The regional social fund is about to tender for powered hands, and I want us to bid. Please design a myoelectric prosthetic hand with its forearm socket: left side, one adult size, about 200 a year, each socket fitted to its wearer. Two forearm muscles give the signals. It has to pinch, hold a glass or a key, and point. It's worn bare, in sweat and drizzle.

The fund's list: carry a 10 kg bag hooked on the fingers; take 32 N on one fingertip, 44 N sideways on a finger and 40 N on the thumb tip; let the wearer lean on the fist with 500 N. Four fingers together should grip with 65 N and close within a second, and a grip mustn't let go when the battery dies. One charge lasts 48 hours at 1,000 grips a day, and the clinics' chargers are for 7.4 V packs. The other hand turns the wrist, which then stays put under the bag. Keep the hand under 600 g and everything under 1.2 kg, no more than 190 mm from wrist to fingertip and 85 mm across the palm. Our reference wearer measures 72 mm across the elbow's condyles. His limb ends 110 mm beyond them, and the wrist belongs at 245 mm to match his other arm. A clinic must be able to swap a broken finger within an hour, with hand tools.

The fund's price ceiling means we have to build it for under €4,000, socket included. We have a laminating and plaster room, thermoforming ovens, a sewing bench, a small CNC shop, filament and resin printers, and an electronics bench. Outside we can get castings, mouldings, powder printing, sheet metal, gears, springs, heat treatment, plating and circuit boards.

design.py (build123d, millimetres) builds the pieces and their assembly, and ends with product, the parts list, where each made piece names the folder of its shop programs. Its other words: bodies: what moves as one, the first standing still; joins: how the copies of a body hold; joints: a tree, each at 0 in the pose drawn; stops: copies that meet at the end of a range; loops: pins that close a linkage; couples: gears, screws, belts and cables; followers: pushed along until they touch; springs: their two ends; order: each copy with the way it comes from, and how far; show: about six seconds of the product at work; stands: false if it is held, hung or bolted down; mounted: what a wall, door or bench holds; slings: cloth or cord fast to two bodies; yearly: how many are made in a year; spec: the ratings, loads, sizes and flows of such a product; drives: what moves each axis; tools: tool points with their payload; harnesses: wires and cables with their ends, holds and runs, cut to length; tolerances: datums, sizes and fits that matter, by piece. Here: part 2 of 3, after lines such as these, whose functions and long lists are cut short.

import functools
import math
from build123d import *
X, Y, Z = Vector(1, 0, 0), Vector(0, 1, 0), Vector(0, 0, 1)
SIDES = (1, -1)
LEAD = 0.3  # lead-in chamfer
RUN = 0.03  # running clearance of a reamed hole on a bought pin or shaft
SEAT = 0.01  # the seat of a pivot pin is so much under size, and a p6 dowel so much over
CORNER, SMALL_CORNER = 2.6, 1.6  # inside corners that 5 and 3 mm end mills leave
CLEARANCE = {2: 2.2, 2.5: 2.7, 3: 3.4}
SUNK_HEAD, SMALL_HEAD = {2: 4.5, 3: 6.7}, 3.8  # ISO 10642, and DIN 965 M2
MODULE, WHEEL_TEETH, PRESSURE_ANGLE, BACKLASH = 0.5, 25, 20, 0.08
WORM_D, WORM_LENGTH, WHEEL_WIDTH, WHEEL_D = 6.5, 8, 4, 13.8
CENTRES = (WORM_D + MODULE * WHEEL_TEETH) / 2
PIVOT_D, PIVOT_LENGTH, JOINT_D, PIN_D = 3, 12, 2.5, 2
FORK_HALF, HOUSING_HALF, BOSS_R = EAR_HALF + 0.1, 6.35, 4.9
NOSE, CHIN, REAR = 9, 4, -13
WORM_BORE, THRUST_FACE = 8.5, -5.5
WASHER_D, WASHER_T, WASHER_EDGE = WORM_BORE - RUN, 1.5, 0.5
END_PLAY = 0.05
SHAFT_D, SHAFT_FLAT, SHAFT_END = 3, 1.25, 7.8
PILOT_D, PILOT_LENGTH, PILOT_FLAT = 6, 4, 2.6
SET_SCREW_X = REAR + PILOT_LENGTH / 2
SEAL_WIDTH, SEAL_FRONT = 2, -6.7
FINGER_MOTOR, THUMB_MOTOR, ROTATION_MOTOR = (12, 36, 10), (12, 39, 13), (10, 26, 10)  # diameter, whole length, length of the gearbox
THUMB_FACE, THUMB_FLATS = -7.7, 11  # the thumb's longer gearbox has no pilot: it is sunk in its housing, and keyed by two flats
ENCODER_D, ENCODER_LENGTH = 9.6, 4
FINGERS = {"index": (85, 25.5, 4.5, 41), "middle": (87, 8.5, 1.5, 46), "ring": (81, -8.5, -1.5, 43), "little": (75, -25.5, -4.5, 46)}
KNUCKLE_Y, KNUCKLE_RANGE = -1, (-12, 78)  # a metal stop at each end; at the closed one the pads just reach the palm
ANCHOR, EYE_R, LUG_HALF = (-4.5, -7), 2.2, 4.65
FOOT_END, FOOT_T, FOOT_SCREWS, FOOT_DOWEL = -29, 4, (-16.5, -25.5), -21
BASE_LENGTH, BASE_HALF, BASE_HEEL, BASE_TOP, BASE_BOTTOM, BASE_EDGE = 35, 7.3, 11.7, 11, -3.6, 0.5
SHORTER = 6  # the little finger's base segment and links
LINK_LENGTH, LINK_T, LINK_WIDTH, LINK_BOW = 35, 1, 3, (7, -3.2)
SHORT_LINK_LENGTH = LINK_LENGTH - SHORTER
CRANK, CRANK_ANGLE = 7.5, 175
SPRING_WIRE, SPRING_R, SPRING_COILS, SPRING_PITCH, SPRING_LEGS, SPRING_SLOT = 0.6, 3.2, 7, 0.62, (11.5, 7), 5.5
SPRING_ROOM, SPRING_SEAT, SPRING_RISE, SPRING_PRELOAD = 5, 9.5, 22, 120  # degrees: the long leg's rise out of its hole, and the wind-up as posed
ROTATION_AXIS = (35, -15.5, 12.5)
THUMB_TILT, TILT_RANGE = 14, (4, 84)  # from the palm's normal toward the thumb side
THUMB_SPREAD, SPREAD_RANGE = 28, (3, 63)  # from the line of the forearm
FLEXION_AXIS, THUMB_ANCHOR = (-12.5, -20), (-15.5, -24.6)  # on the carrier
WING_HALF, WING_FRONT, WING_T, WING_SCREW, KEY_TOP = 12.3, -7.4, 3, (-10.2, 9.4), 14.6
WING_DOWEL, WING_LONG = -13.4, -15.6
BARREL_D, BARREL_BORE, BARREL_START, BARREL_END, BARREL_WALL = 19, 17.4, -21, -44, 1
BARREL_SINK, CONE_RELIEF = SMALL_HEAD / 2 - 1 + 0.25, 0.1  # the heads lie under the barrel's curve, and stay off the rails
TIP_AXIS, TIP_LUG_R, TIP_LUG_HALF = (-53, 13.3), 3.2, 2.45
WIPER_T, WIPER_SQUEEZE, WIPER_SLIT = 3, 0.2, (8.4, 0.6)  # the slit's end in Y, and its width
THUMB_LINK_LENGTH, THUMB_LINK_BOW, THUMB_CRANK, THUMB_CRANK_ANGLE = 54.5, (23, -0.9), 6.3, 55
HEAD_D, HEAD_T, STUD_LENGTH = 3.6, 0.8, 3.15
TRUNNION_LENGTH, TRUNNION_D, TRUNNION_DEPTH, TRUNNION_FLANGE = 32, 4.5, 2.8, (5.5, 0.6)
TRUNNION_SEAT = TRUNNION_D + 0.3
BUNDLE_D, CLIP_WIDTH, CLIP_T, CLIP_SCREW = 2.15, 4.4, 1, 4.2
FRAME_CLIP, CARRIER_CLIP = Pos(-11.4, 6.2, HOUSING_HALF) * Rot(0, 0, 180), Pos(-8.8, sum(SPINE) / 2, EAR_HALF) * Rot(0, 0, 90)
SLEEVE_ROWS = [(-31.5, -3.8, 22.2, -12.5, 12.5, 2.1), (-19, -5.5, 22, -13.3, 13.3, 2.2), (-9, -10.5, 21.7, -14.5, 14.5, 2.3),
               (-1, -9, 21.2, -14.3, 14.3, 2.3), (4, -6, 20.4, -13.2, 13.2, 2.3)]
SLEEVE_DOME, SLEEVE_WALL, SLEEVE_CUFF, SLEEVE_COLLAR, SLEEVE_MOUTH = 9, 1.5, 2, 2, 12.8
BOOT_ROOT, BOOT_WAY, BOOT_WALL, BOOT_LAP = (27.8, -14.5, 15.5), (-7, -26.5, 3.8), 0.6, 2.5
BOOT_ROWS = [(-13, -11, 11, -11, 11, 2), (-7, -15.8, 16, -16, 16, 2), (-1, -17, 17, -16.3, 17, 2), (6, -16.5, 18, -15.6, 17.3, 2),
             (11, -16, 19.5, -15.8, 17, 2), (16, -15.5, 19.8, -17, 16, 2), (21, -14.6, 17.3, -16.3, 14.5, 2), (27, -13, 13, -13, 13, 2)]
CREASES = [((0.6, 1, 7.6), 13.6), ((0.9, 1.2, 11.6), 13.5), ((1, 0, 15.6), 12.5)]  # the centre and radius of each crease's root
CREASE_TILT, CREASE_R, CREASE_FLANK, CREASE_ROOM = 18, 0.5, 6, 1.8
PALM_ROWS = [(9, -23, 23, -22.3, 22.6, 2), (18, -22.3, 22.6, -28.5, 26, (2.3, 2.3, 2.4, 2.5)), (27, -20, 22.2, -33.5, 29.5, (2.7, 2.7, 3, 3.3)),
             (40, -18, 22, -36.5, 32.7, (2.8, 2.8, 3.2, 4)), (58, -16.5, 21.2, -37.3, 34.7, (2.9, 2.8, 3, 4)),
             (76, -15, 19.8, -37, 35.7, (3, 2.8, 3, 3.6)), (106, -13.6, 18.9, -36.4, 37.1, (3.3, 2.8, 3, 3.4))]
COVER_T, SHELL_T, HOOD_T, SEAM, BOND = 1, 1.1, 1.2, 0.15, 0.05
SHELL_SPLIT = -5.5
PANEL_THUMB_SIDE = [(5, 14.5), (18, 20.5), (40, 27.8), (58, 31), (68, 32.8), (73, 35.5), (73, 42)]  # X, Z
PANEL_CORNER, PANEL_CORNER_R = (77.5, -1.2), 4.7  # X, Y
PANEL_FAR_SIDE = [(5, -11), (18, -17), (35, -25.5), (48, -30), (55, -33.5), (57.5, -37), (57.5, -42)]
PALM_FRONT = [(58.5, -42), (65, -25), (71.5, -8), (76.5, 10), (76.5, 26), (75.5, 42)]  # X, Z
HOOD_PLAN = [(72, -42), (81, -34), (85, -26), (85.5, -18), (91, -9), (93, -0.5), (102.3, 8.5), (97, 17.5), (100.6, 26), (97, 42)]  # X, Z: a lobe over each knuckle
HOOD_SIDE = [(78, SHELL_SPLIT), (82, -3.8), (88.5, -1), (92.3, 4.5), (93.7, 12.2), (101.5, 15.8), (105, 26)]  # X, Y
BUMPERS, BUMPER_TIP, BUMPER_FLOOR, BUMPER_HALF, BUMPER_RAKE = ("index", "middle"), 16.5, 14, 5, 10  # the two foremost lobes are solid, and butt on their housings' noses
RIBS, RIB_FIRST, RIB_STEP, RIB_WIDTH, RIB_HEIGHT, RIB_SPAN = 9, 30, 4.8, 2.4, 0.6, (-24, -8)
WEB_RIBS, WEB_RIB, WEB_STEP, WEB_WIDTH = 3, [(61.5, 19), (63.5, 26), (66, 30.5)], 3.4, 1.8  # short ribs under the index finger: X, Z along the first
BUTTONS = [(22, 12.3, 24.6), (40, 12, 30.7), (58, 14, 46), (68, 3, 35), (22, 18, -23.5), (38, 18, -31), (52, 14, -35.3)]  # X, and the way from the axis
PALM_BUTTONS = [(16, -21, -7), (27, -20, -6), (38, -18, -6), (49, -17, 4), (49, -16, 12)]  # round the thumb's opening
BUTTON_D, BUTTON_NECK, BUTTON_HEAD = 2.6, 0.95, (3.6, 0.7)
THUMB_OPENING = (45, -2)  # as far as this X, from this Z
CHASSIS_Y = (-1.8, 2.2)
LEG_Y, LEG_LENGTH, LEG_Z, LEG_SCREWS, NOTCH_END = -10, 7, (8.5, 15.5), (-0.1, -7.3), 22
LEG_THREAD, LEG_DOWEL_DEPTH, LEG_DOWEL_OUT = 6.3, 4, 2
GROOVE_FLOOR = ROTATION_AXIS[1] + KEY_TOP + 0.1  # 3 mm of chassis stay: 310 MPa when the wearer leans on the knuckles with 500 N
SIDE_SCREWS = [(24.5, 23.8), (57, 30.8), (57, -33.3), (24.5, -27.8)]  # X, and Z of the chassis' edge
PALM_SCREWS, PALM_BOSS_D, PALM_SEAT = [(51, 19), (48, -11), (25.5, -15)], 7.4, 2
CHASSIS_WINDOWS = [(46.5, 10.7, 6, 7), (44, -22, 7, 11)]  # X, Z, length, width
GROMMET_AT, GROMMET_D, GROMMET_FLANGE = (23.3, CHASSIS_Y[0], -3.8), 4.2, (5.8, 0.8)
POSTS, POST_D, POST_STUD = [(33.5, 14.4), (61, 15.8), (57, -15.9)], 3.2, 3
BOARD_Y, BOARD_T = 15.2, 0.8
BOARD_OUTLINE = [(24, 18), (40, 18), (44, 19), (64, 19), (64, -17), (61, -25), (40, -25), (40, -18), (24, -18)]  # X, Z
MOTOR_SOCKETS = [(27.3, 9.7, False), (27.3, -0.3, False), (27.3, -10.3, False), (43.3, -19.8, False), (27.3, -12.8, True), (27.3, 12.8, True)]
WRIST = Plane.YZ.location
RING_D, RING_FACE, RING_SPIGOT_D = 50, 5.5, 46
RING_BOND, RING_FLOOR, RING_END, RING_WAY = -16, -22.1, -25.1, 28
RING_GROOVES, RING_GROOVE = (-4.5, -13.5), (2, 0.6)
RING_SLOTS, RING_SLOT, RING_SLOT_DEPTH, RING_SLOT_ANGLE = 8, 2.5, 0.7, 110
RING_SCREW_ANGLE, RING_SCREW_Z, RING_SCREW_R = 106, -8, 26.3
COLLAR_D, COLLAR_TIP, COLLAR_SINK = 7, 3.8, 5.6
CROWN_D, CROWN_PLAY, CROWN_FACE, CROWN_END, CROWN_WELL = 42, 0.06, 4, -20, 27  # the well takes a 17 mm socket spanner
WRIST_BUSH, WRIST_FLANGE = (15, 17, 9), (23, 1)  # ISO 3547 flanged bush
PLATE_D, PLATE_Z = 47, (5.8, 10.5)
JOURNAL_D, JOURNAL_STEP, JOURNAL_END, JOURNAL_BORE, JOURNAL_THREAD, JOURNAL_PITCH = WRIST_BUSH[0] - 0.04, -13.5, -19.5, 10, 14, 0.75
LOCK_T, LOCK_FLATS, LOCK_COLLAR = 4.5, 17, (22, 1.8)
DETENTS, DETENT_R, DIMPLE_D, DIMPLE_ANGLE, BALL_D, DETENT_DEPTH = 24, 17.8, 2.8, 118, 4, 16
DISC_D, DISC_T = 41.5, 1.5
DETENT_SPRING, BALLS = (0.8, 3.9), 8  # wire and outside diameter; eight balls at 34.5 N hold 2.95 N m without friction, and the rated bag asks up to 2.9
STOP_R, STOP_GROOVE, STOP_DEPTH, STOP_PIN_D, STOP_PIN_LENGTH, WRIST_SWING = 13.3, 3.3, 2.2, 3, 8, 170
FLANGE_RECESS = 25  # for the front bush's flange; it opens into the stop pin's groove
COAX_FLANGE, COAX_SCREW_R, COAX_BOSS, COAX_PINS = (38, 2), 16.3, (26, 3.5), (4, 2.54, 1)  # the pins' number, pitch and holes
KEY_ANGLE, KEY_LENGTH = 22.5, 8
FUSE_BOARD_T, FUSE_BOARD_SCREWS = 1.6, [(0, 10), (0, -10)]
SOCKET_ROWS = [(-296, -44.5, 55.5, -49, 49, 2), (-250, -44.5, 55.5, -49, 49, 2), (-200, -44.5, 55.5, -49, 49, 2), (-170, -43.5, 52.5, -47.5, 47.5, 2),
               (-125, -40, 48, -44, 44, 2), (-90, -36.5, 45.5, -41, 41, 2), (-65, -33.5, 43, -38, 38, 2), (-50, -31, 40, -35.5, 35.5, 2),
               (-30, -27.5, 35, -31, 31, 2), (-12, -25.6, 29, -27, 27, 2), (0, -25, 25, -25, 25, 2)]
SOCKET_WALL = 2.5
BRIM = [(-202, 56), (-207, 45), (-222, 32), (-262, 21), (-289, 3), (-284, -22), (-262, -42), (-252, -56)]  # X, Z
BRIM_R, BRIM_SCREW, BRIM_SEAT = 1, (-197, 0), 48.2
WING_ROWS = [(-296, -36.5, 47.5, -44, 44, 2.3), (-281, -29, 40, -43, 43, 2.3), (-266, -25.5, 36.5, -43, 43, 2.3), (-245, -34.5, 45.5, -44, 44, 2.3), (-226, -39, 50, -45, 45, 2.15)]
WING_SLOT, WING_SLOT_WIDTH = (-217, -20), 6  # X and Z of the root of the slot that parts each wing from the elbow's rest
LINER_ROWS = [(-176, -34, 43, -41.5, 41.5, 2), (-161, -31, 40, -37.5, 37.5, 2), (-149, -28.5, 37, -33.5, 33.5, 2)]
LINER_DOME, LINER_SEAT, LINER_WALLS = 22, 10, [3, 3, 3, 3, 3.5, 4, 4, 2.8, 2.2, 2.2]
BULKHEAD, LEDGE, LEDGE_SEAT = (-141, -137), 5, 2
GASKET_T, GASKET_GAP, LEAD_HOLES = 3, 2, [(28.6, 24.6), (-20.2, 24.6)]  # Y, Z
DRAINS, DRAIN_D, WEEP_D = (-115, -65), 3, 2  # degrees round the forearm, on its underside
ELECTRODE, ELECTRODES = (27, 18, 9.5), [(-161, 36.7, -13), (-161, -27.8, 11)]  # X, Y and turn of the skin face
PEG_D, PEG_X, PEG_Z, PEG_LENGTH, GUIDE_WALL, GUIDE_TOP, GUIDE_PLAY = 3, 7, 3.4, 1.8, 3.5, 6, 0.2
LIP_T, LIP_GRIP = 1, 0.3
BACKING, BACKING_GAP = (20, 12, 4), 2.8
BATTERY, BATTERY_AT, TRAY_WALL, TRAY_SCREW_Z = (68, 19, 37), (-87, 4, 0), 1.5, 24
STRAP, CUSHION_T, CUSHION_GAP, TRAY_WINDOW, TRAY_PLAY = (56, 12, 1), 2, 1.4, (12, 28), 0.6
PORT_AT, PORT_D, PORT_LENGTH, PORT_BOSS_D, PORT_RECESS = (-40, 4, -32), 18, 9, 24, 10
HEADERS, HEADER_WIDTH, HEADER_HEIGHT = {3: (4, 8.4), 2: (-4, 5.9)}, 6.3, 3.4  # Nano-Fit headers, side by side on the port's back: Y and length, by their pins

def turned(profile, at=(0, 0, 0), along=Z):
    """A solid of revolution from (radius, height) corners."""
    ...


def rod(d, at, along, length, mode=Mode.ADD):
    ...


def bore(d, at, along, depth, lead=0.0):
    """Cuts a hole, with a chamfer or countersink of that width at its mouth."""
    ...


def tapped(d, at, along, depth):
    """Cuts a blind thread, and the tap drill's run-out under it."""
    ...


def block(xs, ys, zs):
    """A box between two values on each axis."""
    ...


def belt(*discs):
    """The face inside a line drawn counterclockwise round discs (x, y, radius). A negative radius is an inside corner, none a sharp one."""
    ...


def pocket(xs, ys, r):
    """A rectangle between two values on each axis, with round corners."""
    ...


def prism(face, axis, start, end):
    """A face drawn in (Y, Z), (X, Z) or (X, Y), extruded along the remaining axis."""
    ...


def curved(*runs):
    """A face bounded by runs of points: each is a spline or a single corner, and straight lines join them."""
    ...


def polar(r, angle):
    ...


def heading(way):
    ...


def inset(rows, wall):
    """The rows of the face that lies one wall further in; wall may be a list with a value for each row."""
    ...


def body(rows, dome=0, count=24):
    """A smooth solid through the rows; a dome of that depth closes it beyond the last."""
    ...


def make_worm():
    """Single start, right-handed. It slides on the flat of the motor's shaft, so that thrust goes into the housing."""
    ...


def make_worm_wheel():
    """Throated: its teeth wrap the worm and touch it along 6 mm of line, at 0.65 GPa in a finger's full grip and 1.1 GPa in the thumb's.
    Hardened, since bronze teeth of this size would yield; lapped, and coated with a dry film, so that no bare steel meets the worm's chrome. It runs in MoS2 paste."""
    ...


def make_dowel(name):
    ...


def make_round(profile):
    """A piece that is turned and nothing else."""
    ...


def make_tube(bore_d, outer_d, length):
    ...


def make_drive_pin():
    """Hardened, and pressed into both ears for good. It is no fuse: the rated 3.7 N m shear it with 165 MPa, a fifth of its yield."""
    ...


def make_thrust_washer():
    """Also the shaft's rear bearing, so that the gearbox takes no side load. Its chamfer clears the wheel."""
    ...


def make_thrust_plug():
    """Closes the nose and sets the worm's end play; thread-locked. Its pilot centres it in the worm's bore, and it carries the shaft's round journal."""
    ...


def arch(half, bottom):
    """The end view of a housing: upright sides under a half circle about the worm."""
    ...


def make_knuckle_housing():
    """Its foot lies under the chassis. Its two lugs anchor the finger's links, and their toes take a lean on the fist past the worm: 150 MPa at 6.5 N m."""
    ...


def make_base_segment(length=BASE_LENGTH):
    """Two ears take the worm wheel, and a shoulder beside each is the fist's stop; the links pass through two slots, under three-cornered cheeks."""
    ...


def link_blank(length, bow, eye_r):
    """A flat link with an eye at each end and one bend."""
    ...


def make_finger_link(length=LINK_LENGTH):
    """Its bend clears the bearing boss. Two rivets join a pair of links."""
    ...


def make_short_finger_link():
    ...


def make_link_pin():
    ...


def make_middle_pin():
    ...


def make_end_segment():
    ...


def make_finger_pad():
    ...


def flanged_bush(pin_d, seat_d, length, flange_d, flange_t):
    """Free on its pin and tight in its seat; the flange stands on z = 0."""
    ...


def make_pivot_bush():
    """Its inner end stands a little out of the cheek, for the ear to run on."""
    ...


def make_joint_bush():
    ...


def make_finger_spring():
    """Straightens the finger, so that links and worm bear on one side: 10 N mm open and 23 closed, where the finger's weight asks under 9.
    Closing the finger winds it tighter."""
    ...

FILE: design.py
def make_thumb_link():
    """Pulls the tip in as the thumb closes. The window in the barrel keeps it on its crank pin."""
    with BuildPart() as link:
        add(link_blank(THUMB_LINK_LENGTH, THUMB_LINK_BOW, PIN_D))
        with Locations((0, 0), (THUMB_LINK_LENGTH, 0)):
            Hole((PIN_D + 0.1) / 2)
    return link.part


def make_link_stud():
    """A headed pin, 0.02 tight in the carrier's arm; the thumb's link turns on its end, between arm and frame."""
    r, length = PIN_D / 2 + 0.01, STUD_LENGTH
    return make_round([(0, -length), (r - 0.1, -length), (r, 0.2 - length), (r, 0), (HEAD_D / 2, 0), (HEAD_D / 2, HEAD_T), (0, HEAD_T)])


BOOT = Plane(BOOT_ROOT, x_dir=Vector(BOOT_WAY).cross(-X), z_dir=BOOT_WAY).location


@functools.cache
def boot_body(depth):
    """All that lies deeper than depth under the crests of the boot's folds."""
    return Plane((0, 0, 0), x_dir=Z, z_dir=Y).location * body(inset(BOOT_ROWS, depth), count=14)


@functools.cache
def sleeve_body(depth):
    return body(inset(SLEEVE_ROWS, depth), SLEEVE_DOME - depth)


def crease_room():
    """All that lies on the palm's side of the sleeve's mouth."""
    return Pos(CREASES[-1][0]) * Rot(-CREASE_TILT, 0, 0) * block((-20, 20), (-20, 20), (-10, CREASE_ROOM))


def make_thumb_sleeve():
    """Grips the barrel with a collar behind its open cuff, and covers the thumb's worm housing; the carrier comes in through its side."""
    start = SLEEVE_ROWS[0][0] + SLEEVE_CUFF
    with BuildPart() as sleeve:
        add(sleeve_body(0))
        add(sleeve_body(SLEEVE_WALL) - across(start, start + SLEEVE_COLLAR), mode=Mode.SUBTRACT)
        fillet(sleeve.faces().sort_by(Axis.X)[0].edges(), SLEEVE_WALL / 3)
        bore(0.975 * BARREL_D, (start, CENTRES, 0), X, SLEEVE_COLLAR)
        for mouth in (Solid.make_cylinder(SLEEVE_MOUTH, BOOT_ROWS[-1][0]), crease_room()):
            add(THUMB.inverse() * BOOT * mouth, mode=Mode.SUBTRACT)
    return sleeve.part


def creases(depth):
    """The rings that the creases take out of the boot, grown by depth."""
    out, flare = polar(12, CREASE_FLANK)
    r = CREASE_R + depth
    return [Pos(centre) * Rot(-CREASE_TILT, 0, 0) * Solid.revolve(Plane.XZ * belt((root + CREASE_R, 0, r), (root + out, -r - flare), (root + out, r + flare)), 360, Axis.Z)
            for centre, root in CREASES]


def make_thumb_boot():
    """The bellows between the palm cover and the sleeve, with a lap bonded on each. Its creases pay out all that the thumb's travel asks,
    with 5 mm to spare, so that the wall only bends: in Shore 20 A about 0.06 N m, where the rotation drive homes with 0.25."""
    on_palm, on_thumb = BOOT.inverse(), BOOT.inverse() * THUMB
    foot = (on_palm * (palm_body(-BOND - BOOT_WALL) & across(PALM_START, 60))) & boot_body(-BOOT_LAP)
    lap = (on_thumb * sleeve_body(-BOND - BOOT_WALL) - crease_room()) & boot_body(-BOOT_LAP)
    with BuildPart() as boot:
        add(boot_body(0) - creases(0))
        fillet([e for e in boot.faces().filter_by(GeomType.CONE).edges() if e.geom_type == GeomType.BSPLINE], BOOT_WALL)
        add([foot, lap])
        add(boot_body(BOOT_WALL) - creases(BOOT_WALL), mode=Mode.SUBTRACT)
        add(on_palm * palm_body(-BOND), mode=Mode.SUBTRACT)
        add(on_thumb * sleeve_body(-BOND) - crease_room(), mode=Mode.SUBTRACT)
    return boot.part


# ---------------------------------------------------------------- palm

PALM_START = PLATE_Z[1] + 2 * SEAM
LEG_MIDDLE, CHASSIS_MIDDLE = sum(LEG_Z) / 2, sum(CHASSIS_Y) / 2
SIDE_SEAT = 2  # from the chassis' edge to the top of a side screw


def knuckle(name):
    x, z, splay, _ = FINGERS[name]
    return Pos(x, KNUCKLE_Y, z) * Rot(0, -splay, 0)


def foot_holes(xs):
    """X and Z on the chassis of these holes of all four feet."""
    return [(p.X, p.Z) for name in FINGERS for x in xs for p in [(knuckle(name) * Pos(x, 0, 0)).position]]


WING_HOLES = [(ROTATION_AXIS[0] + side * WING_SCREW[1], ROTATION_AXIS[2] + WING_SCREW[0]) for side in SIDES]
DOWEL_HOLES = [*foot_holes([FOOT_DOWEL]), (ROTATION_AXIS[0] - WING_DOWEL, ROTATION_AXIS[2] + WING_SCREW[0])]
LEG_DOWELS = [(sum(LEG_SCREWS) / 2, side * LEG_MIDDLE) for side in SIDES]


def make_chassis():
    """A plate under the finger motors, on two legs; the leads pass between the legs."""
    (under, over), rear, (inner, outer) = CHASSIS_Y, PLATE_Z[1], LEG_Z
    front = [(p.X, p.Z) for name in reversed(FINGERS) for side in (-1, 1) for p in [(knuckle(name) * Pos(REAR - 0.7, 0, side * (HOUSING_HALF + 0.5))).position]]
    tabs = [[(x + math.copysign(3.2, z), z), (x - math.copysign(3.2, z), z)] for x, z in SIDE_SCREWS]
    notch = [(rear, inner), (NOTCH_END - 4, inner - 4, -4), (NOTCH_END - 4, 4 - inner, -4), (rear, -inner)]
    x, _, z = ROTATION_AXIS
    with BuildPart() as chassis:
        add(prism(belt(*front, *tabs[1], *tabs[0], (rear, outer), *notch, (rear, -outer), *tabs[3], *tabs[2]), "Y", under, over))
        for side in SIDES:
            add(block((rear, rear + LEG_LENGTH), (LEG_Y, under), (side * inner, side * outer)))
            for leg_y in LEG_SCREWS:
                tapped(3, (rear, leg_y, side * LEG_MIDDLE), X, LEG_THREAD)
        for spot in LEG_DOWELS:
            bore(PIN_D, (rear, *spot), X, LEG_LENGTH, LEAD)
        add(prism(pocket((x - HOUSING_HALF - RUN, x + HOUSING_HALF + RUN), (z + REAR - 3, 50), CORNER), "Y", under, GROOVE_FLOOR), mode=Mode.SUBTRACT)
        add(block((x - 4, x + 4), (under, GROOVE_FLOOR), (-50, z)), mode=Mode.SUBTRACT)
        for wx, wz, length, width in CHASSIS_WINDOWS:
            add(prism(pocket((wx - length / 2, wx + length / 2), (wz - width / 2, wz + width / 2), CORNER), "Y", under, over), mode=Mode.SUBTRACT)
        for d, spots in ((2.5, foot_holes(FOOT_SCREWS) + WING_HOLES), (PIN_D, DOWEL_HOLES), (2, PALM_SCREWS + POSTS)):
            for hx, hz in spots:
                bore(d, (hx, under, hz), Y, over - under)
        bore(GROMMET_D, GROMMET_AT, Y, over - under)
        for hx, hz in SIDE_SCREWS:
            tapped(2, (hx, CHASSIS_MIDDLE, hz), Z * -hz, 5)
    return chassis.part


@functools.cache
def palm_body(depth):
    """All that lies deeper than depth under the skin of the palm."""
    return body(inset(PALM_ROWS, depth), count=14)


@functools.cache
def palm_room():
    """The inside of both shells; the hood over the knuckles has no cover on it."""
    return body(inset(PALM_ROWS, [COVER_T + SHELL_T] * 5 + [COVER_T + SHELL_T - 0.2, HOOD_T]), count=14)


def behind(line, shift=0.0, start=PALM_START):
    """All between the wrist and a line across the hand."""
    return prism(curved([(x + shift, z) for x, z in line], [(start, line[-1][1])], [(start, line[0][1])]), "Y", -40, 40)


def panel(grow=0.0):
    """Where the back shell shows: a strip from the wrist that widens over the knuckles."""
    near, far = [(x - grow, z + grow) for x, z in PANEL_THUMB_SIDE], [(x - grow, z - grow) for x, z in PANEL_FAR_SIDE]
    (x, y), r = PANEL_CORNER, PANEL_CORNER_R + grow
    corner = prism(belt((x - 2 * r, y + 3 * r), (x - 2 * r, y - 2 * r), (x + 3 * r, y - 2 * r), (x, y, -r)), "Z", 20, 50)
    return prism(curved(near, [(120, near[-1][1])], [(120, far[-1][1])], far[::-1]), "Y", SHELL_SPLIT - SEAM, 40) - corner


def housing_notches():
    for name in FINGERS:
        add(knuckle(name) * prism(arch(HOUSING_HALF + 0.3, ANCHOR[1] - 0.5), "X", REAR - 3, ANCHOR[0]), mode=Mode.SUBTRACT)


@functools.cache
def button_places(palm_side):
    """Where the cover's buttons meet the back shell or the palm shell, and the way into it."""
    rays = [Axis((x, 0, 0), (0, y, z)) for x, y, z in (PALM_BUTTONS if palm_side else BUTTONS)]
    hits = [max(palm_body(COVER_T).find_intersection_points(ray), key=lambda hit: hit[0].dot(ray.direction)) for ray in rays]
    return [(point, -normal) for point, normal in hits]


def button_holes(palm_side):
    for point, inward in button_places(palm_side):
        bore(BUTTON_D, point - inward * 0.5, inward, BUTTON_NECK + 0.5)
        bore(BUTTON_HEAD[0] + 0.4, point + inward * BUTTON_NECK, inward, 1)


def bumper(name):
    """In a fist the table meets this lobe and the fingers on their stops. Three quarters of a 500 N lean go straight into the nose, at 30 MPa on one lobe."""
    rear, top = NOSE + SEAM, BUMPER_FLOOR + 8
    side = belt((rear, BUMPER_FLOOR), (BUMPER_TIP - 1, BUMPER_FLOOR + 1, 1), (BUMPER_TIP - 7 * math.tan(math.radians(BUMPER_RAKE)), top), (rear, top))
    plan = belt((rear, BUMPER_HALF), (rear, -BUMPER_HALF), (BUMPER_TIP - 3.5, 0, 3.6))
    return knuckle(name) * (prism(side, "Z", -HOUSING_HALF, HOUSING_HALF) & prism(plan, "Y", 0, top))


def make_back_shell():
    """Stands flush with the cover where it shows; its sides run on under the cover to four screws."""
    wall = behind(PALM_FRONT) - behind(PALM_FRONT, -HOOD_T, 0)
    bosses = [block((x - 3, x + 3), (SHELL_SPLIT - 1, CHASSIS_Y[1] + 0.8), (z + math.copysign(0.1, z), 2 * z)) for x, z in SIDE_SCREWS]
    bumpers = [bumper(name) for name in BUMPERS]
    with BuildPart() as shell:
        add(behind(HOOD_PLAN))
        add(prism(curved(HOOD_SIDE, [(0, HOOD_SIDE[-1][1])], [(0, SHELL_SPLIT)]), "Z", -50, 50), mode=Mode.INTERSECT)
        add(bumpers)
        add(palm_body(0), mode=Mode.INTERSECT)
        add(palm_body(COVER_T) + panel(), mode=Mode.INTERSECT)
        add(palm_room() - [wall, *bosses, *bumpers], mode=Mode.SUBTRACT)
        housing_notches()
        button_holes(palm_side=False)
        for x, z, _ in (MOTOR_SOCKETS[0], MOTOR_SOCKETS[3]):  # room over the two outer sockets
            add(block((x - 6, x + 3), (BOARD_Y, BOARD_Y + BOARD_T + 3.2), (z - 4.3, z + 4.3)), mode=Mode.SUBTRACT)
        for x, z in SIDE_SCREWS:
            head = (x, CHASSIS_MIDDLE, z + math.copysign(SIDE_SEAT, z))
            bore(CLEARANCE[2], head, Z * -z, SIDE_SEAT, (SUNK_HEAD[2] - CLEARANCE[2]) / 2)
            bore(SUNK_HEAD[2], head, Z * z, 5)
    return shell.part


def make_palm_shell():
    """Carries the cover on the palm's side, and is open where the thumb swings."""
    bosses = [Solid.make_cylinder(PALM_BOSS_D / 2, 30, Plane((x, CHASSIS_Y[0], z), z_dir=-Y)) for x, z in PALM_SCREWS]
    with BuildPart() as shell:
        add(palm_body(COVER_T))
        add(behind(PALM_FRONT), mode=Mode.INTERSECT)
        add((palm_room() & behind(PALM_FRONT, -HOOD_T, 0)) - bosses, mode=Mode.SUBTRACT)
        add(block((0, 100), (SHELL_SPLIT - 2 * SEAM, 50), (-50, 50)) - bosses, mode=Mode.SUBTRACT)
        add(prism(pocket((0, THUMB_OPENING[0]), (THUMB_OPENING[1], 60), 8), "Y", -40, 0), mode=Mode.SUBTRACT)
        housing_notches()
        button_holes(palm_side=True)
        for x, z in PALM_SCREWS:
            bore(CLEARANCE[2] + 0.2, (x, CHASSIS_Y[0], z), -Y, PALM_SEAT)
            bore(4.6, (x, CHASSIS_Y[0] - PALM_SEAT, z), -Y, 30)
    return shell.part


def make_palm_cover():
    """A silicone skin with ribs where the fingers press things into the palm, and a welt along its front edge. It buttons into both shells."""
    r, (head, high) = BUTTON_D / 2, BUTTON_HEAD
    button = [(0, -0.5), (r, -0.5), (r, BUTTON_NECK), (head / 2, BUTTON_NECK), (r, BUTTON_NECK + high), (0, BUTTON_NECK + high)]
    ribs = [prism(belt((x, RIB_SPAN[0] + 0.6 * k, RIB_WIDTH / 2), (x, RIB_SPAN[1] + 2.8 * k, RIB_WIDTH / 2)), "Y", -30, -8)
            for k in range(RIBS) for x in [RIB_FIRST + k * RIB_STEP]]
    ribs += [Pos(k * WEB_STEP, 0, 0) * prism(curved(*([(x + side * WEB_WIDTH / 2, z) for x, z in WEB_RIB[::side]] for side in SIDES)), "Y", -30, -8)
             for k in range(WEB_RIBS)]
    welt = block((50, 100), (-40, SHELL_SPLIT - 1), (-40, 40)) - behind(PALM_FRONT, -RIB_WIDTH)
    with BuildPart() as cover:
        add(palm_body(-RIB_HEIGHT))
        add(behind(PALM_FRONT), mode=Mode.INTERSECT)
        add(palm_body(0) + [*ribs, welt], mode=Mode.INTERSECT)
        add(palm_body(COVER_T - BOND), mode=Mode.SUBTRACT)
        add(panel(SEAM), mode=Mode.SUBTRACT)
        add(BOOT * boot_body(BOOT_WALL), mode=Mode.SUBTRACT)
        add([turned(button, *place) for place in button_places(False) + button_places(True)])
    return cover.part


BOARD = Pos(0, BOARD_Y, 0) * Rot(-90, 0, 0)


def motor_nets(n):
    """Winding, encoder supply and encoder lines of the n-th drive, from pin 1."""
    return f"M{n}A", f"M{n}B", "+3V3_ENC", "GND", f"E{n}A", f"E{n}B"


def make_control_board():
    """Its x is the hand's X, its y the hand's -Z."""
    with BuildPart() as board:
        with BuildSketch() as outline:
            Polygon(*[(x, -z) for x, z in BOARD_OUTLINE], align=None)
            fillet(outline.vertices(), 1)
            with Locations(*[(x, -z) for x, z in POSTS]):
                Circle(CLEARANCE[2] / 2, mode=Mode.SUBTRACT)
        extrude(amount=BOARD_T)
    return board.part


# ---------------------------------------------------------------- wrist

DISC_Z, LOCK_Z = PLATE_Z[0] - DISC_T, JOURNAL_END + LOCK_T
BUSH_SEATS = (DISC_Z - WRIST_FLANGE[1], LOCK_Z + WRIST_FLANGE[1])
KEY_SPOT, PLUG_SCREWS = polar(COAX_SCREW_R, KEY_ANGLE), [(0, side * COAX_SCREW_R) for side in SIDES]
DIMPLE_SPOTS, DIMPLE_DEPTH = [polar(DETENT_R, k * 360 / DETENTS) for k in range(DETENTS)], DIMPLE_D / 2 / math.tan(math.radians(DIMPLE_ANGLE / 2))
BALL_SPOTS = [polar(DETENT_R, k * 360 / BALLS) for k in range(BALLS)]
RING_SCREW_WAYS = [Vector(*polar(side, RING_SCREW_ANGLE)) for side in SIDES]
STOP_SPAN = WRIST_SWING - math.degrees((STOP_GROOVE - STOP_PIN_D) / 2 / STOP_R)  # to the centres of the groove's ends
BALL_Z = DISC_Z + DIMPLE_DEPTH - BALL_D / 2 / math.sin(math.radians(DIMPLE_ANGLE / 2))
DETENT_LENGTH = BALL_Z - BALL_D / 2 + 0.33 - CROWN_FACE + DETENT_DEPTH  # the ball sits 0.33 deep in the spring's end


def make_wrist_ring():
    """Bonded into the socket by its grooved spigot. The crown seats on its shoulder; its floor holds the coaxial plug and the key."""
    r, spigot, inside = RING_D / 2, RING_SPIGOT_D / 2, CROWN_D / 2
    width, depth = RING_GROOVE
    with BuildPart() as ring:
        add(turned([(RING_WAY / 2, RING_END), (spigot - 0.5, RING_END), (spigot, RING_END + 0.5), (spigot, 0), (r, 0), (r, RING_FACE - 0.6), (r - 0.6, RING_FACE),
                    (inside + 0.5, RING_FACE), (inside, RING_FACE - 0.5), (inside, CROWN_END), (RING_WAY / 2, CROWN_END)]))
        bore(COAX_FLANGE[0] + CROWN_PLAY, Z * CROWN_END, -Z, CROWN_END - RING_FLOOR)
        for d, spot in zip((PIVOT_D - SEAT, 2, 2), (KEY_SPOT, *PLUG_SCREWS)):
            bore(d, (*spot, RING_END), Z, RING_FLOOR - RING_END)
        for z in RING_GROOVES:
            add(turned([(spigot - depth, z), (r, z), (r, z + width), (spigot - depth, z + width)]), mode=Mode.SUBTRACT)
        with Locations((0, 0, RING_FACE / 2)), PolarLocations(r, RING_SLOTS, RING_SLOT_ANGLE):
            Box(2 * RING_SLOT_DEPTH, r, RING_SLOT, mode=Mode.SUBTRACT)
        for way in RING_SCREW_WAYS:
            bore(CLEARANCE[3], Z * RING_SCREW_Z + way * spigot, -way, spigot, (COLLAR_SINK - CLEARANCE[3]) / 2)
    return ring.part


COLLAR_LENGTH = RING_SCREW_R - (RING_SPIGOT_D - COLLAR_SINK + COLLAR_TIP) / 2


def make_ring_collar():
    """Passes through the socket's wall, and seats its screw in a cone of the ring: metal on metal, without play."""
    r, tip, inside = COLLAR_D / 2, COLLAR_TIP / 2, (3 + RUN) / 2
    return make_round([(inside, -COLLAR_LENGTH), (tip, -COLLAR_LENGTH), (r, r - tip - COLLAR_LENGTH), (r, 0), (inside, 0)])


def make_wrist_crown():
    """Holds both wrist bushes, the detent balls and the groove that ends the travel. With its two radial screws out, it pulls off the plug with the hand."""
    r, inside, (front, rear) = (CROWN_D - CROWN_PLAY) / 2, (WRIST_BUSH[1] - SEAT) / 2, BUSH_SEATS
    with BuildPart() as crown:
        add(turned([(0, CROWN_END), (r - 0.8, CROWN_END), (r, CROWN_END + 0.8), (r, CROWN_FACE), (0, CROWN_FACE)]))
        bore(FLANGE_RECESS, Z * front, Z, CROWN_FACE - front)
        bore(CROWN_WELL, Z * CROWN_END, Z, rear - CROWN_END)
        for z, side in zip(BUSH_SEATS, SIDES):
            bore(2 * inside, Z * z, -Z * side, front - rear, LEAD)
        with BuildSketch(Plane.XY.offset(CROWN_FACE)):
            SlotArc(Edge.make_three_point_arc(polar(STOP_R, -STOP_SPAN), (STOP_R, 0), polar(STOP_R, STOP_SPAN)), STOP_GROOVE)
        extrude(amount=STOP_DEPTH, dir=-Z, mode=Mode.SUBTRACT)
        for spot in BALL_SPOTS:
            bore(BALL_D + 0.1, (*spot, CROWN_FACE), -Z, DETENT_DEPTH)
        bore(PIVOT_D + 0.1, (*KEY_SPOT, CROWN_END), Z, KEY_LENGTH - 2, LEAD)
        for way in RING_SCREW_WAYS:
            tapped(3, way * r + Z * RING_SCREW_Z, -way, 6.2)
    return crown.part

def make_detent_disc():
    """The hardened track of the balls; the stop pin keys it to the base plate. Its 31 degree flanks don't lock, even dry."""
    with BuildPart() as disc:
        add(make_tube(WRIST_BUSH[0], DISC_D, DISC_T))
        for spot in DIMPLE_SPOTS:
            add(turned([(0, 0), (DIMPLE_D / 2, 0), (0, DIMPLE_DEPTH)], (*spot, 0)), mode=Mode.SUBTRACT)
        bore(STOP_PIN_D + RUN, X * STOP_R, Z, DISC_T)
    return disc.part


def make_base_plate():
    """The chassis stands on its face, on two dowels; its hollow journal turns in the crown."""
    r, (rear, front), journal, thread = PLATE_D / 2, PLATE_Z, JOURNAL_D / 2, JOURNAL_THREAD / 2
    with BuildPart() as plate:
        add(turned([(0, JOURNAL_END), (thread - 0.5, JOURNAL_END), (thread, JOURNAL_END + 0.5), (thread, JOURNAL_STEP), (journal, JOURNAL_STEP + 0.5),
                    (journal, rear), (r, rear), (r, front - 0.5), (r - 0.5, front), (0, front)]))
        bore(JOURNAL_BORE, Z * front, -Z, front - JOURNAL_END, 1)
        for side in SIDES:
            for x in LEG_SCREWS:
                bore(CLEARANCE[3], (x, side * LEG_MIDDLE, rear), Z, front - rear, (SUNK_HEAD[3] - CLEARANCE[3]) / 2 + CONE_RELIEF)
        for spot in LEG_DOWELS:
            bore(PIN_D + RUN, (*spot, front), -Z, LEG_DOWEL_OUT + LEAD, LEAD)
        bore(STOP_PIN_D - SEAT, (STOP_R, 0, rear), Z, front - rear)
        bore(TRUNNION_SEAT, (*ROTATION_AXIS[1:], front), -Z, TRUNNION_DEPTH)
    return plate.part


def make_trunnion_bush():
    """Bedded in epoxy while it sits on its pin, so that it lines up with the two bushes of the rotation housing."""
    return flanged_bush(PIVOT_D, TRUNNION_D, TRUNNION_DEPTH - 0.3, *TRUNNION_FLANGE)


def make_lock_ring():
    """A flange nut for a 17 mm socket spanner. It runs on the rear bush and sets the wrist's end play; thread-locked."""
    with BuildPart() as ring:
        with BuildSketch():
            RegularPolygon(LOCK_FLATS / 2, 6, major_radius=False)
        extrude(amount=LOCK_T)
        rod(LOCK_COLLAR[0], Z * LOCK_T, -Z, LOCK_COLLAR[1])
        Hole(JOURNAL_THREAD / 2)
    return ring.part


FUSE_BOARD = WRIST * Pos(0, 0, RING_FLOOR - COAX_BOSS[1]) * Rot(180, 0, 0)


def make_fuse_board():
    """Soldered and screwed to the back of the coaxial plug."""
    count, pitch, hole = COAX_PINS
    with BuildPart() as board:
        with BuildSketch():
            Circle(COAX_BOSS[0] / 2)
            with Locations(*FUSE_BOARD_SCREWS):
                Circle(CLEARANCE[2] / 2, mode=Mode.SUBTRACT)
            with GridLocations(0, pitch, 1, count):
                Circle(hole / 2, mode=Mode.SUBTRACT)
        extrude(amount=FUSE_BOARD_T)
    return board.part


# ---------------------------------------------------------------- socket

NUT_FLANGE, NUT_D, NUT_LENGTH, NUT_SEAT = (9, 1), 4.5, 4.5, 43.6
TRAY_END = BATTERY_AT[0] - BATTERY[0] / 2
ELECTRODE_BACK = ELECTRODE[2] - 0.5


@functools.cache
def socket_body(depth):
    """All that lies deeper than depth under the outside of the outer socket."""
    return body(inset(SOCKET_ROWS, depth), count=30)


def across(start, end):
    return block((start, end), (-70, 70), (-70, 70))


def socket_section(depth, x):
    return (socket_body(depth) & across(x, x + 1)).faces().sort_by(Axis.X)[0]


def electrode_outline(grow):
    return pocket(*((-size / 2 - grow, size / 2 + grow) for size in ELECTRODE[:2]), 4 + grow)


def beyond_brim(shift=0.0):
    """The cut-out for the bend of the elbow, which leaves a wing over each side of it."""
    return prism(curved([(x + shift, z) for x, z in BRIM], [(-320, BRIM[-1][1])], [(-320, BRIM[0][1])]), "Y", -70, 70)


def make_outer_socket():
    (length, thick, wide), (x, y, _) = BATTERY, BATTERY_AT
    front, (window_y, window_z) = x + length / 2 + CUSHION_GAP, TRAY_WINDOW
    high, half = thick / 2 + TRAY_PLAY, wide / 2 + TRAY_PLAY
    tray = [prism(pocket((y - high - TRAY_WALL, y + high + TRAY_WALL), (-half - TRAY_WALL, half + TRAY_WALL), 10), "X", TRAY_END, front + TRAY_WALL),
            block((TRAY_END, x), (y - 1, y + 1), (-60, 60)),
            *(Solid.make_cylinder(3, 10, Plane((TRAY_END, y, side * TRAY_SCREW_Z), z_dir=X)) for side in SIDES)]
    seat_x = BULKHEAD[1]
    ledge = [across(seat_x, seat_x + LEDGE) - socket_body(SOCKET_WALL + LEDGE_SEAT), across(seat_x + GASKET_GAP, seat_x + LEDGE) - socket_body(SOCKET_WALL + LEDGE)]
    seat, level = pocket(*((-size / 2 - 1, size / 2 + 1) for size in BACKING[:2]), 2), ELECTRODE_BACK + BACKING_GAP
    bulkhead_way = Solid.extrude(socket_section(SOCKET_WALL, BULKHEAD[0]), -X * 2 * ELECTRODE[0])
    ramps = [place * prism(seat, "Z", level, level + 8) - bulkhead_way for place in ELECTRODE_PLACES]
    skirt = Solid.make_cylinder(PORT_BOSS_D / 2, PORT_RECESS, Plane(PORT_AT, z_dir=-Z))  # joins the port's boss to the wall all round, and shuts its recess off from the battery bay
    with BuildPart() as socket:
        add(socket_body(0))
        add(socket_body(SOCKET_WALL) - [across(RING_BOND, 1), *ledge, *ramps, *tray, skirt], mode=Mode.SUBTRACT)
        add([place * prism(seat, "Z", ELECTRODE_BACK, level) for place in ELECTRODE_PLACES], mode=Mode.SUBTRACT)
        add(beyond_brim(), mode=Mode.SUBTRACT)
        fillet(socket.faces().filter_by(GeomType.EXTRUSION).sort_by(Axis.X)[0].edges(), BRIM_R)
        bore(RING_SPIGOT_D + 0.4, (0, 0, 0), -X, -RING_BOND)
        add(prism(pocket((y - high, y + high), (-half, half), 9), "X", TRAY_END, front), mode=Mode.SUBTRACT)
        add(prism(pocket((y - window_y / 2, y + window_y / 2), (-window_z / 2, window_z / 2), 5), "X", front, front + TRAY_WALL), mode=Mode.SUBTRACT)
        rod(PORT_BOSS_D, PORT_AT, Z, 6)
        bore(PORT_D + 0.4, PORT_AT, Z, PORT_LENGTH)
        bore(PORT_D + 3.4, PORT_AT, -Z, PORT_RECESS)
        for angle in DRAINS:  # what runs down between the two sockets leaves at the bulkhead
            bore(DRAIN_D, (BULKHEAD[0] - DRAIN_D / 2, y, 0), (0, *polar(1, angle)), RING_D)
        bore(WEEP_D, (RING_BOND - WEEP_D / 2 - SEAM, y, 0), -Z, RING_D)  # the battery bay breathes and drains at its lowest point
        for side, way in zip(SIDES, RING_SCREW_WAYS):
            bore(COLLAR_D + 0.4, X * RING_SCREW_Z, (0, way.X, way.Y), RING_D)
            bore(NUT_D + 0.2, (*BRIM_SCREW, 0), Z * side, BRIM_SEAT)
            bore(7.4, (*BRIM_SCREW, side * BRIM_SEAT), Z * side, 5)
            bore(1.75, (TRAY_END, y, side * TRAY_SCREW_Z), X, 7.5)
    return socket.part


def liner_body(walls):
    """All that lies deeper under the outside of the inner socket than these walls, one for each row."""
    x, *seat = inset(SOCKET_ROWS, SOCKET_WALL + SEAM)[2]
    return body(inset([*WING_ROWS, (x - LINER_SEAT, *seat), (x, *seat), *LINER_ROWS], walls), LINER_DOME - walls[-1], 40)


def make_inner_socket():
    """A cup printed from the scan of the limb, which hangs on the elbow by its wings: at 17 N/mm each they spring 4 mm over the condyles, and hold about 160 N.
    It bears in the outer socket at its brim and at a closed bulkhead round its end.
    Each electrode slides in a guide, and hangs by four pegs in blind slots, 1 mm proud of the wall."""
    peg_slot = belt((0, PEG_Z + GUIDE_PLAY, PEG_D / 2 + GUIDE_PLAY), (0, 2 * GUIDE_TOP, PEG_D / 2 + GUIDE_PLAY))
    reach = ELECTRODE[1] / 2 + PEG_LENGTH + GUIDE_PLAY
    with BuildPart() as liner:
        add(socket_body(SOCKET_WALL + SEAM) & across(*BULKHEAD))
        for spot in LEAD_HOLES:
            bore(GROMMET_D, (BULKHEAD[0], *spot), X, BULKHEAD[1] - BULKHEAD[0])
        add(liner_body([0] * len(LINER_WALLS)))
        add([place * prism(electrode_outline(GUIDE_WALL), "Z", -2, GUIDE_TOP) for place in ELECTRODE_PLACES])
        add(beyond_brim(-1), mode=Mode.SUBTRACT)
        add(liner_body(LINER_WALLS), mode=Mode.SUBTRACT)
        fillet(liner.faces().filter_by(GeomType.EXTRUSION).edges(), BRIM_R)
        add(prism(belt((*WING_SLOT, WING_SLOT_WIDTH / 2), (WING_ROWS[0][0], WING_SLOT[1], WING_SLOT_WIDTH / 2)), "Y", -70, 70), mode=Mode.SUBTRACT)
        for side, place in zip(SIDES, ELECTRODE_PLACES):
            add(place * prism(electrode_outline(GUIDE_PLAY), "Z", -5, 10), mode=Mode.SUBTRACT)
            add([place * Pos(x, 0, 0) * prism(peg_slot, "Y", -reach, reach) for x in (PEG_X, -PEG_X)], mode=Mode.SUBTRACT)
            bore(NUT_D + 0.2, (*BRIM_SCREW, 0), Z * side, BRIM_SEAT)
            with BuildSketch(), Locations(BRIM_SCREW):
                RegularPolygon(NUT_FLANGE[0] / 2 + SEAM, 6, major_radius=False)
            extrude(amount=side * NUT_SEAT, mode=Mode.SUBTRACT)
    return liner.part


def make_electrode_seal():
    """Bonded on top of the guide, over the pegs' slots. Its lip is stretched round the electrode, and keeps sweat in the cup."""
    with BuildPart() as seal:
        extrude(electrode_outline(GUIDE_WALL) - electrode_outline(-LIP_GRIP), LIP_T)
    return seal.part


GASKET = Plane.YZ.offset(BULKHEAD[1] + GASKET_GAP - GASKET_T).location


def make_bulkhead_gasket():
    """Closed-cell foam in a rebate of the ledge. The bulkhead squeezes it by a third as it seats, and so shuts the battery bay."""
    rim = socket_section(SOCKET_WALL + LEDGE_SEAT, BULKHEAD[1] + GASKET_GAP).bounding_box()
    with BuildPart() as gasket:
        with BuildSketch(), Locations((rim.center().Y, 0)):
            for inward, mode in ((2 * SEAM, Mode.ADD), (LEDGE - LEDGE_SEAT, Mode.SUBTRACT)):
                Ellipse(rim.size.Y / 2 - inward, rim.size.Z / 2 - inward, mode=mode)
        extrude(amount=GASKET_T)
    return gasket.part


def make_electrode_backing():
    """Squeezed by three tenths against a ramp in the outer socket, it presses its electrode on the skin with about 10 N."""
    with BuildPart() as backing:
        with BuildSketch():
            RectangleRounded(*BACKING[:2], 2)
        extrude(amount=BACKING[2])
    return backing.part


def make_brim_nut():
    """Its hexagon is sunk in the inner socket. Its shank passes both walls, and the screw tightens on its end."""
    flats, t = NUT_FLANGE
    with BuildPart() as nut:
        with BuildSketch():
            RegularPolygon(flats / 2, 6, major_radius=False)
        extrude(amount=-t)
        add(turned([(0, 0), (NUT_D / 2, 0), (NUT_D / 2, NUT_LENGTH - 0.15), (NUT_D / 2 - 0.15, NUT_LENGTH), (0, NUT_LENGTH)]))
        Hole(1.5)
    return nut.part


def make_battery_strap():
    length, width, thick = STRAP
    with BuildPart() as strap:
        with BuildSketch():
            RectangleRounded(length, width, 3)
            with GridLocations(2 * TRAY_SCREW_Z, 0, 2, 1):
                Circle(1.2, mode=Mode.SUBTRACT)
        extrude(amount=thick)
    return strap.part


def make_battery_cushion():
    """Lies between the pack and the end of its tray; the lead passes through it."""
    with BuildPart() as cushion:
        with BuildSketch():
            RectangleRounded(*BATTERY[1:], 9)
            RectangleRounded(*TRAY_WINDOW, 5, mode=Mode.SUBTRACT)
        extrude(amount=CUSHION_T)
    return cushion.part


def make_detent_spring():
    wire, outer = DETENT_SPRING
    return make_tube(outer - 2 * wire, outer, DETENT_LENGTH)


# ---------------------------------------------------------------- bought parts

OUTLET = (-THUMB_MOTOR[1] + ENCODER_LENGTH + WIPER_T + 3, 0, 7.2)  # where the thumb motor's lead leaves it, on the dry side of the wiper


def make_gearmotor(d, length, gearbox, thumb=False):
    """Pilot along X in front of the mounting face; planetary gearbox, coreless motor and encoder from that face back along -X."""
    with BuildPart() as motor:
        rod(d, (0, 0, 0), -X, length - ENCODER_LENGTH)
        rod(ENCODER_D, (0, 0, 0), -X, length)
        add(turned([(d / 2 - 0.2, 0), (d, 0), (d, 0.4), (d / 2 - 0.2, 0.4)], -X * gearbox, -X), mode=Mode.SUBTRACT)
        if thumb:
            add(block((OUTLET[0] - 3, OUTLET[0]), (-2.2, 2.2), (0, OUTLET[2] + 1)))
            for side in SIDES:
                add(block((REAR - THUMB_FACE - 0.5, 0), (-d, d), (side * THUMB_FLATS / 2, side * d)), mode=Mode.SUBTRACT)
        else:
            rod(PILOT_D - 0.02, (0, 0, 0), X, PILOT_LENGTH)
            add(block((0, PILOT_LENGTH), (-d, d), (PILOT_FLAT, d)), mode=Mode.SUBTRACT)
        bore(SHAFT_D + RUN, X * PILOT_LENGTH, -X, 2 * PILOT_LENGTH)
        bore(SHAFT_D + 1.2, -X * PILOT_LENGTH, X, 1 + 2 * END_PLAY)
    return motor.part


def make_motor_shaft(face=REAR):
    """The flat lies under the worm only: the shaft is round in the washer, and ends in a smaller round journal, chamfered for the seal."""
    r, step, collar = SHAFT_D / 2, WORM_LENGTH / 2 - 0.2, face - PILOT_LENGTH + END_PLAY
    with BuildPart() as shaft:
        add(turned([(0, collar), (r + 0.5, collar), (r + 0.5, collar + 1), (r, collar + 1), (r, step - 0.6), (SHAFT_FLAT, step),
                    (SHAFT_FLAT, SHAFT_END - LEAD), (SHAFT_FLAT - LEAD, SHAFT_END), (0, SHAFT_END)]))
        add(block((SHAFT_FLAT + SEAT, SHAFT_D), (-SHAFT_D, SHAFT_D), (THRUST_FACE + WASHER_T - 0.1, SHAFT_END)), mode=Mode.SUBTRACT)
    return shaft.part


def make_screw(d, length, head, key, top):
    """A shank along -Z under a head of (radius, height) corners, with a hexagon socket down from top."""
    with BuildPart() as screw:
        add(turned([(0, -length), (0.4 * d, -length), (d / 2, 0.1 * d - length), *head, (0, top)]))
        with BuildSketch(Plane.XY.offset(top)):
            RegularPolygon(key / 2, 6, major_radius=False)
        extrude(amount=-0.45 * d, mode=Mode.SUBTRACT)
    return screw.part


def make_cap_screw(d, length):
    r, key = {2: (1.9, 1.5), 2.5: (2.25, 2)}[d]
    return make_screw(d, length, [(d / 2, 0), (r, 0), (r, 0.9 * d), (r - 0.1 * d, d)], key, d)


def make_sunk_screw(d, length):
    return make_screw(d, length, [(d / 2, (d - SUNK_HEAD[d]) / 2), (SUNK_HEAD[d] / 2, 0)], {2: 1.3, 3: 2}[d], 0)


def make_button_screw(length):
    return make_screw(3, length, [(1.5, 0), (2.85, 0), (2.85, 0.25), (2.6, 0.66), (2, 1.25), (1.2, 1.65)], 2, 1.65)


def make_pan_screw(d, length):
    with BuildPart() as screw:
        Cylinder(d, 0.8 * d, align=(Align.CENTER, Align.CENTER, Align.MIN))
        fillet(screw.edges().sort_by(Axis.Z)[-1], 0.4 * d)
        rod(d, (0, 0, 0), -Z, length)
        with Locations((0, 0, 0.8 * d)), PolarLocations(0, 2, 0, 180):
            Box(d, 0.2 * d, 0.8 * d, mode=Mode.SUBTRACT)
    return screw.part


POST_LENGTH = BOARD_Y - CHASSIS_Y[1]
COAX_FACE = -6  # the front of the coaxial socket, inside the journal


def make_board_post():
    return make_round([(0, -POST_STUD), (1, -POST_STUD), (1, 0), (POST_D / 2, 0), (POST_D / 2, POST_LENGTH), (1, POST_LENGTH), (1, POST_LENGTH - 5), (0, POST_LENGTH - 5)])


def make_grommet():
    (d, t), r, inside, grip = GROMMET_FLANGE, GROMMET_D / 2, BUNDLE_D / 2, CHASSIS_Y[1] - CHASSIS_Y[0]
    return make_round([(inside, -t), (d / 2, -t), (d / 2, 0), (r, 0), (r, grip), (d / 2, grip), (d / 2, grip + t), (inside, grip + t)])


def make_coaxial_plug():
    """The half that stays in the forearm: a flange, the pin with four rings, and behind it four solder pins and two posts."""
    (d, t), (boss, high), (count, pitch, hole) = COAX_FLANGE, COAX_BOSS, COAX_PINS
    with BuildPart() as plug:
        rod(d, Z * RING_FLOOR, Z, t)
        rod(5, Z * RING_FLOOR, Z, t + 11)
        rod(boss, Z * RING_FLOOR, -Z, high - 2)
        with Locations(Z * (RING_FLOOR - high)), GridLocations(0, pitch, 1, count):
            Cylinder(hole / 2 - 0.1, 5)
        for spot in PLUG_SCREWS:
            bore(CLEARANCE[2], (*spot, RING_FLOOR + t), -Z, t, (SUNK_HEAD[2] - CLEARANCE[2]) / 2)
        for spot in FUSE_BOARD_SCREWS:
            rod(4.5, (*spot, RING_FLOOR), -Z, high)
            bore(2, (*spot, RING_FLOOR - high), Z, high)
        bore(PIVOT_D + 0.2, (*KEY_SPOT, RING_FLOOR), Z, t)
    return plug.part


def make_wrist_bush():
    """The flange stands on z = 0."""
    (inside, outside, length), (d, t) = WRIST_BUSH, WRIST_FLANGE
    return make_round([(inside / 2, t - length), (outside / 2, t - length), (outside / 2, 0), (d / 2, 0), (d / 2, t), (inside / 2, t)])


def make_coaxial_socket():
    floor, r = CROWN_END + 11.1, JOURNAL_BORE / 2 - BOND
    return make_round([(2.53, JOURNAL_END), (r, JOURNAL_END), (r, COAX_FACE), (0, COAX_FACE), (0, floor), (2.53, floor)])


def make_battery():
    length, thick, wide = BATTERY
    with BuildPart() as pack:
        with BuildSketch(Plane.YZ):
            RectangleRounded(thick, wide, 9)
        extrude(amount=length / 2, both=True)
    return pack.part


def make_charging_port():
    """A magnetic charging face round the power button, and two headers on its back."""
    r = PORT_D / 2
    with BuildPart() as port:
        add(turned([(0, -1.5), (2.5, -1.5), (2.5, -0.5), (r - 1, -0.5), (r - 1, -1.5), (r + 1.5, -1.5), (r + 1.5, 0), (r, 0), (r, PORT_LENGTH), (0, PORT_LENGTH)]))
        for y, length in HEADERS.values():
            with Locations((0, y, PORT_LENGTH)):
                Box(length, HEADER_WIDTH, 2 * HEADER_HEIGHT)
    return port.part


def make_electrode():
    """Three contacts stand out of the face that lies on the skin, and four suspension pegs out of its sides."""
    length, width, _ = ELECTRODE
    with BuildPart() as electrode:
        with BuildSketch():
            RectangleRounded(length, width, 4)
        extrude(amount=ELECTRODE_BACK)
        for side in SIDES:
            rod(PEG_D, (side * PEG_X, -width / 2 - PEG_LENGTH, PEG_Z), Y, width + 2 * PEG_LENGTH)
        with GridLocations(9, 0, 3, 1):
            Box(4, 11, 1)
    return electrode.part


# ---------------------------------------------------------------- the pose

def crank_pin(pivot, crank, anchor, length):
    """Where a link of that length, from the anchor, meets a crank about the pivot."""
    span = anchor - pivot
    angle = math.degrees(math.acos((crank ** 2 + span.length ** 2 - length ** 2) / (2 * crank * span.length)))
    return pivot + Vector(*polar(crank, heading(span) - angle))


def finger_pose(bend, base_length, link_length):
    """Base segment, end segment and links in their housing's coordinates, for a bend of the knuckle."""
    middle, anchor = Vector(*polar(base_length, -bend)), Vector(*ANCHOR)
    pin = crank_pin(middle, CRANK, anchor, link_length)
    return Rot(0, 0, -bend), Pos(middle) * Rot(0, 0, heading(pin - middle) - CRANK_ANGLE), Pos(anchor) * Rot(0, 0, heading(pin - anchor))


def worm_place(housing, wheel):
    """The worm in its housing, turned so that its thread lies between the wheel's teeth."""
    turn = WHEEL_TEETH * (heading((housing.inverse() * wheel).x_axis.direction) - 90)
    return housing * Plane((0, CENTRES, 0), x_dir=-Y, z_dir=X).location * Rot(0, 0, turn)


KNUCKLES = [knuckle(name) for name in FINGERS]
LENGTHS = {name: (BASE_LENGTH - SHORTER, SHORT_LINK_LENGTH) if name == "little" else (BASE_LENGTH, LINK_LENGTH) for name in FINGERS}
BASES, ENDS, LINKS = zip(*([knuckle(name) * place for place in finger_pose(bend, *LENGTHS[name])] for name, (*_, bend) in FINGERS.items()))
MIDDLE_BEND = heading((BASES[0].inverse() * ENDS[0]).x_axis.direction)
SPRING_ENDS = (SPRING_RISE, MIDDLE_BEND)  # the ways of the wire at its two ends
SPRING_WRAP = 360 * SPRING_COILS + SPRING_RISE - MIDDLE_BEND + 90
SPRING_HALF = SPRING_PITCH * SPRING_WRAP / 720

ROTATION = Plane(ROTATION_AXIS, x_dir=Z, z_dir=-X).location
CARRIER = Pos(ROTATION_AXIS) * Rot(-THUMB_TILT, 0, 0)
THUMB = CARRIER * Pos(FLEXION_AXIS) * Rot(0, 0, 180 - THUMB_SPREAD)
LINK_ROOT = (THUMB.inverse() * CARRIER * Pos(THUMB_ANCHOR)).position
LINK_END = crank_pin(Vector(TIP_AXIS), THUMB_CRANK, LINK_ROOT, THUMB_LINK_LENGTH)
TIP = THUMB * Pos(TIP_AXIS) * Rot(0, 0, heading(LINK_END - Vector(TIP_AXIS)) - THUMB_CRANK_ANGLE)
THUMB_LINK = THUMB * Pos(LINK_ROOT) * Rot(0, 0, heading(LINK_END - LINK_ROOT))

HOUSINGS = [*KNUCKLES, ROTATION, THUMB]
WHEELS = [*BASES, CARRIER * Plane((0, 0, 0), x_dir=-Y, z_dir=-X).location, CARRIER * Pos(FLEXION_AXIS) * Rot(0, 0, 90)]
WORMS = [worm_place(housing, wheel) for housing, wheel in zip(HOUSINGS, WHEELS)]
MOTORS = [housing * Pos(THUMB_FACE if housing is THUMB else REAR, CENTRES, 0) * Rot(90 if housing is ROTATION else 0, 0, 0) for housing in HOUSINGS]
SET_SCREWS = [*(place * Pos(PILOT_LENGTH / 2, 0, PILOT_FLAT) for place in MOTORS[:5]), THUMB * Pos(SET_SCREW_X, CENTRES + THUMB_MOTOR[0] / 2, 0) * Rot(-90, 0, 0)]
ELECTRODE_PLACES = [Pos(x, y, 0) * Rot(0, 0, turn) * Rot(-90 * side, 0, 0) for side, (x, y, turn) in zip(SIDES, ELECTRODES)]
CLIPS = [THUMB * FRAME_CLIP, CARRIER * CARRIER_CLIP]
BOTH = (Rot(0, 0, 0), Rot(180, 0, 0))  # a copy on each side of a joint


def facing(at, way):
    return Plane(at, z_dir=way).location


if __name__ == "__main__":
    worm, wheel, drive_pin, washer, plug = make_worm(), make_worm_wheel(), make_drive_pin(), make_thrust_washer(), make_thrust_plug()
    housing, base, end, pad, link = make_knuckle_housing(), make_base_segment(), make_end_segment(), make_finger_pad(), make_finger_link()
    bush, pivot_bush, spring, post, brim_nut = make_joint_bush(), make_pivot_bush(), make_finger_spring(), make_board_post(), make_brim_nut()
    motor, shaft, seal = make_gearmotor(*FINGER_MOTOR), make_motor_shaft(), make_tube(SHAFT_D, PILOT_D, SEAL_WIDTH)
    wrist_bush, collar, backing, leg_dowel = make_wrist_bush(), make_ring_collar(), make_electrode_backing(), make_dowel("Leg dowel")
    pivot_pin, link_pin, middle_pin, dowel = make_dowel("Pivot pin"), make_link_pin(), make_middle_pin(), make_dowel("Foot dowel")
    set_screw, foot_screw, wing_screw, palm_screw = make_screw(2, 3, [(1, 0)], 0.9, 0), make_cap_screw(2.5, 8), make_cap_screw(2.5, 6), make_cap_screw(2, 6)
    leg_screw, side_screw, barrel_screw = make_sunk_screw(3, 10), make_sunk_screw(2, 6), make_screw(2, 3, [(1, 1 - SMALL_HEAD / 2), (SMALL_HEAD / 2, 0)], 1.3, 0)
    ring_screw, brim_screw, plug_screw, socket_washer = make_button_screw(10), make_button_screw(5), make_sunk_screw(2, 5), make_tube(3.2, 7, 0.5)
    board_screw, strap_screw, short_link = make_pan_screw(2, 4), make_pan_screw(2.2, 6.5), make_short_finger_link()
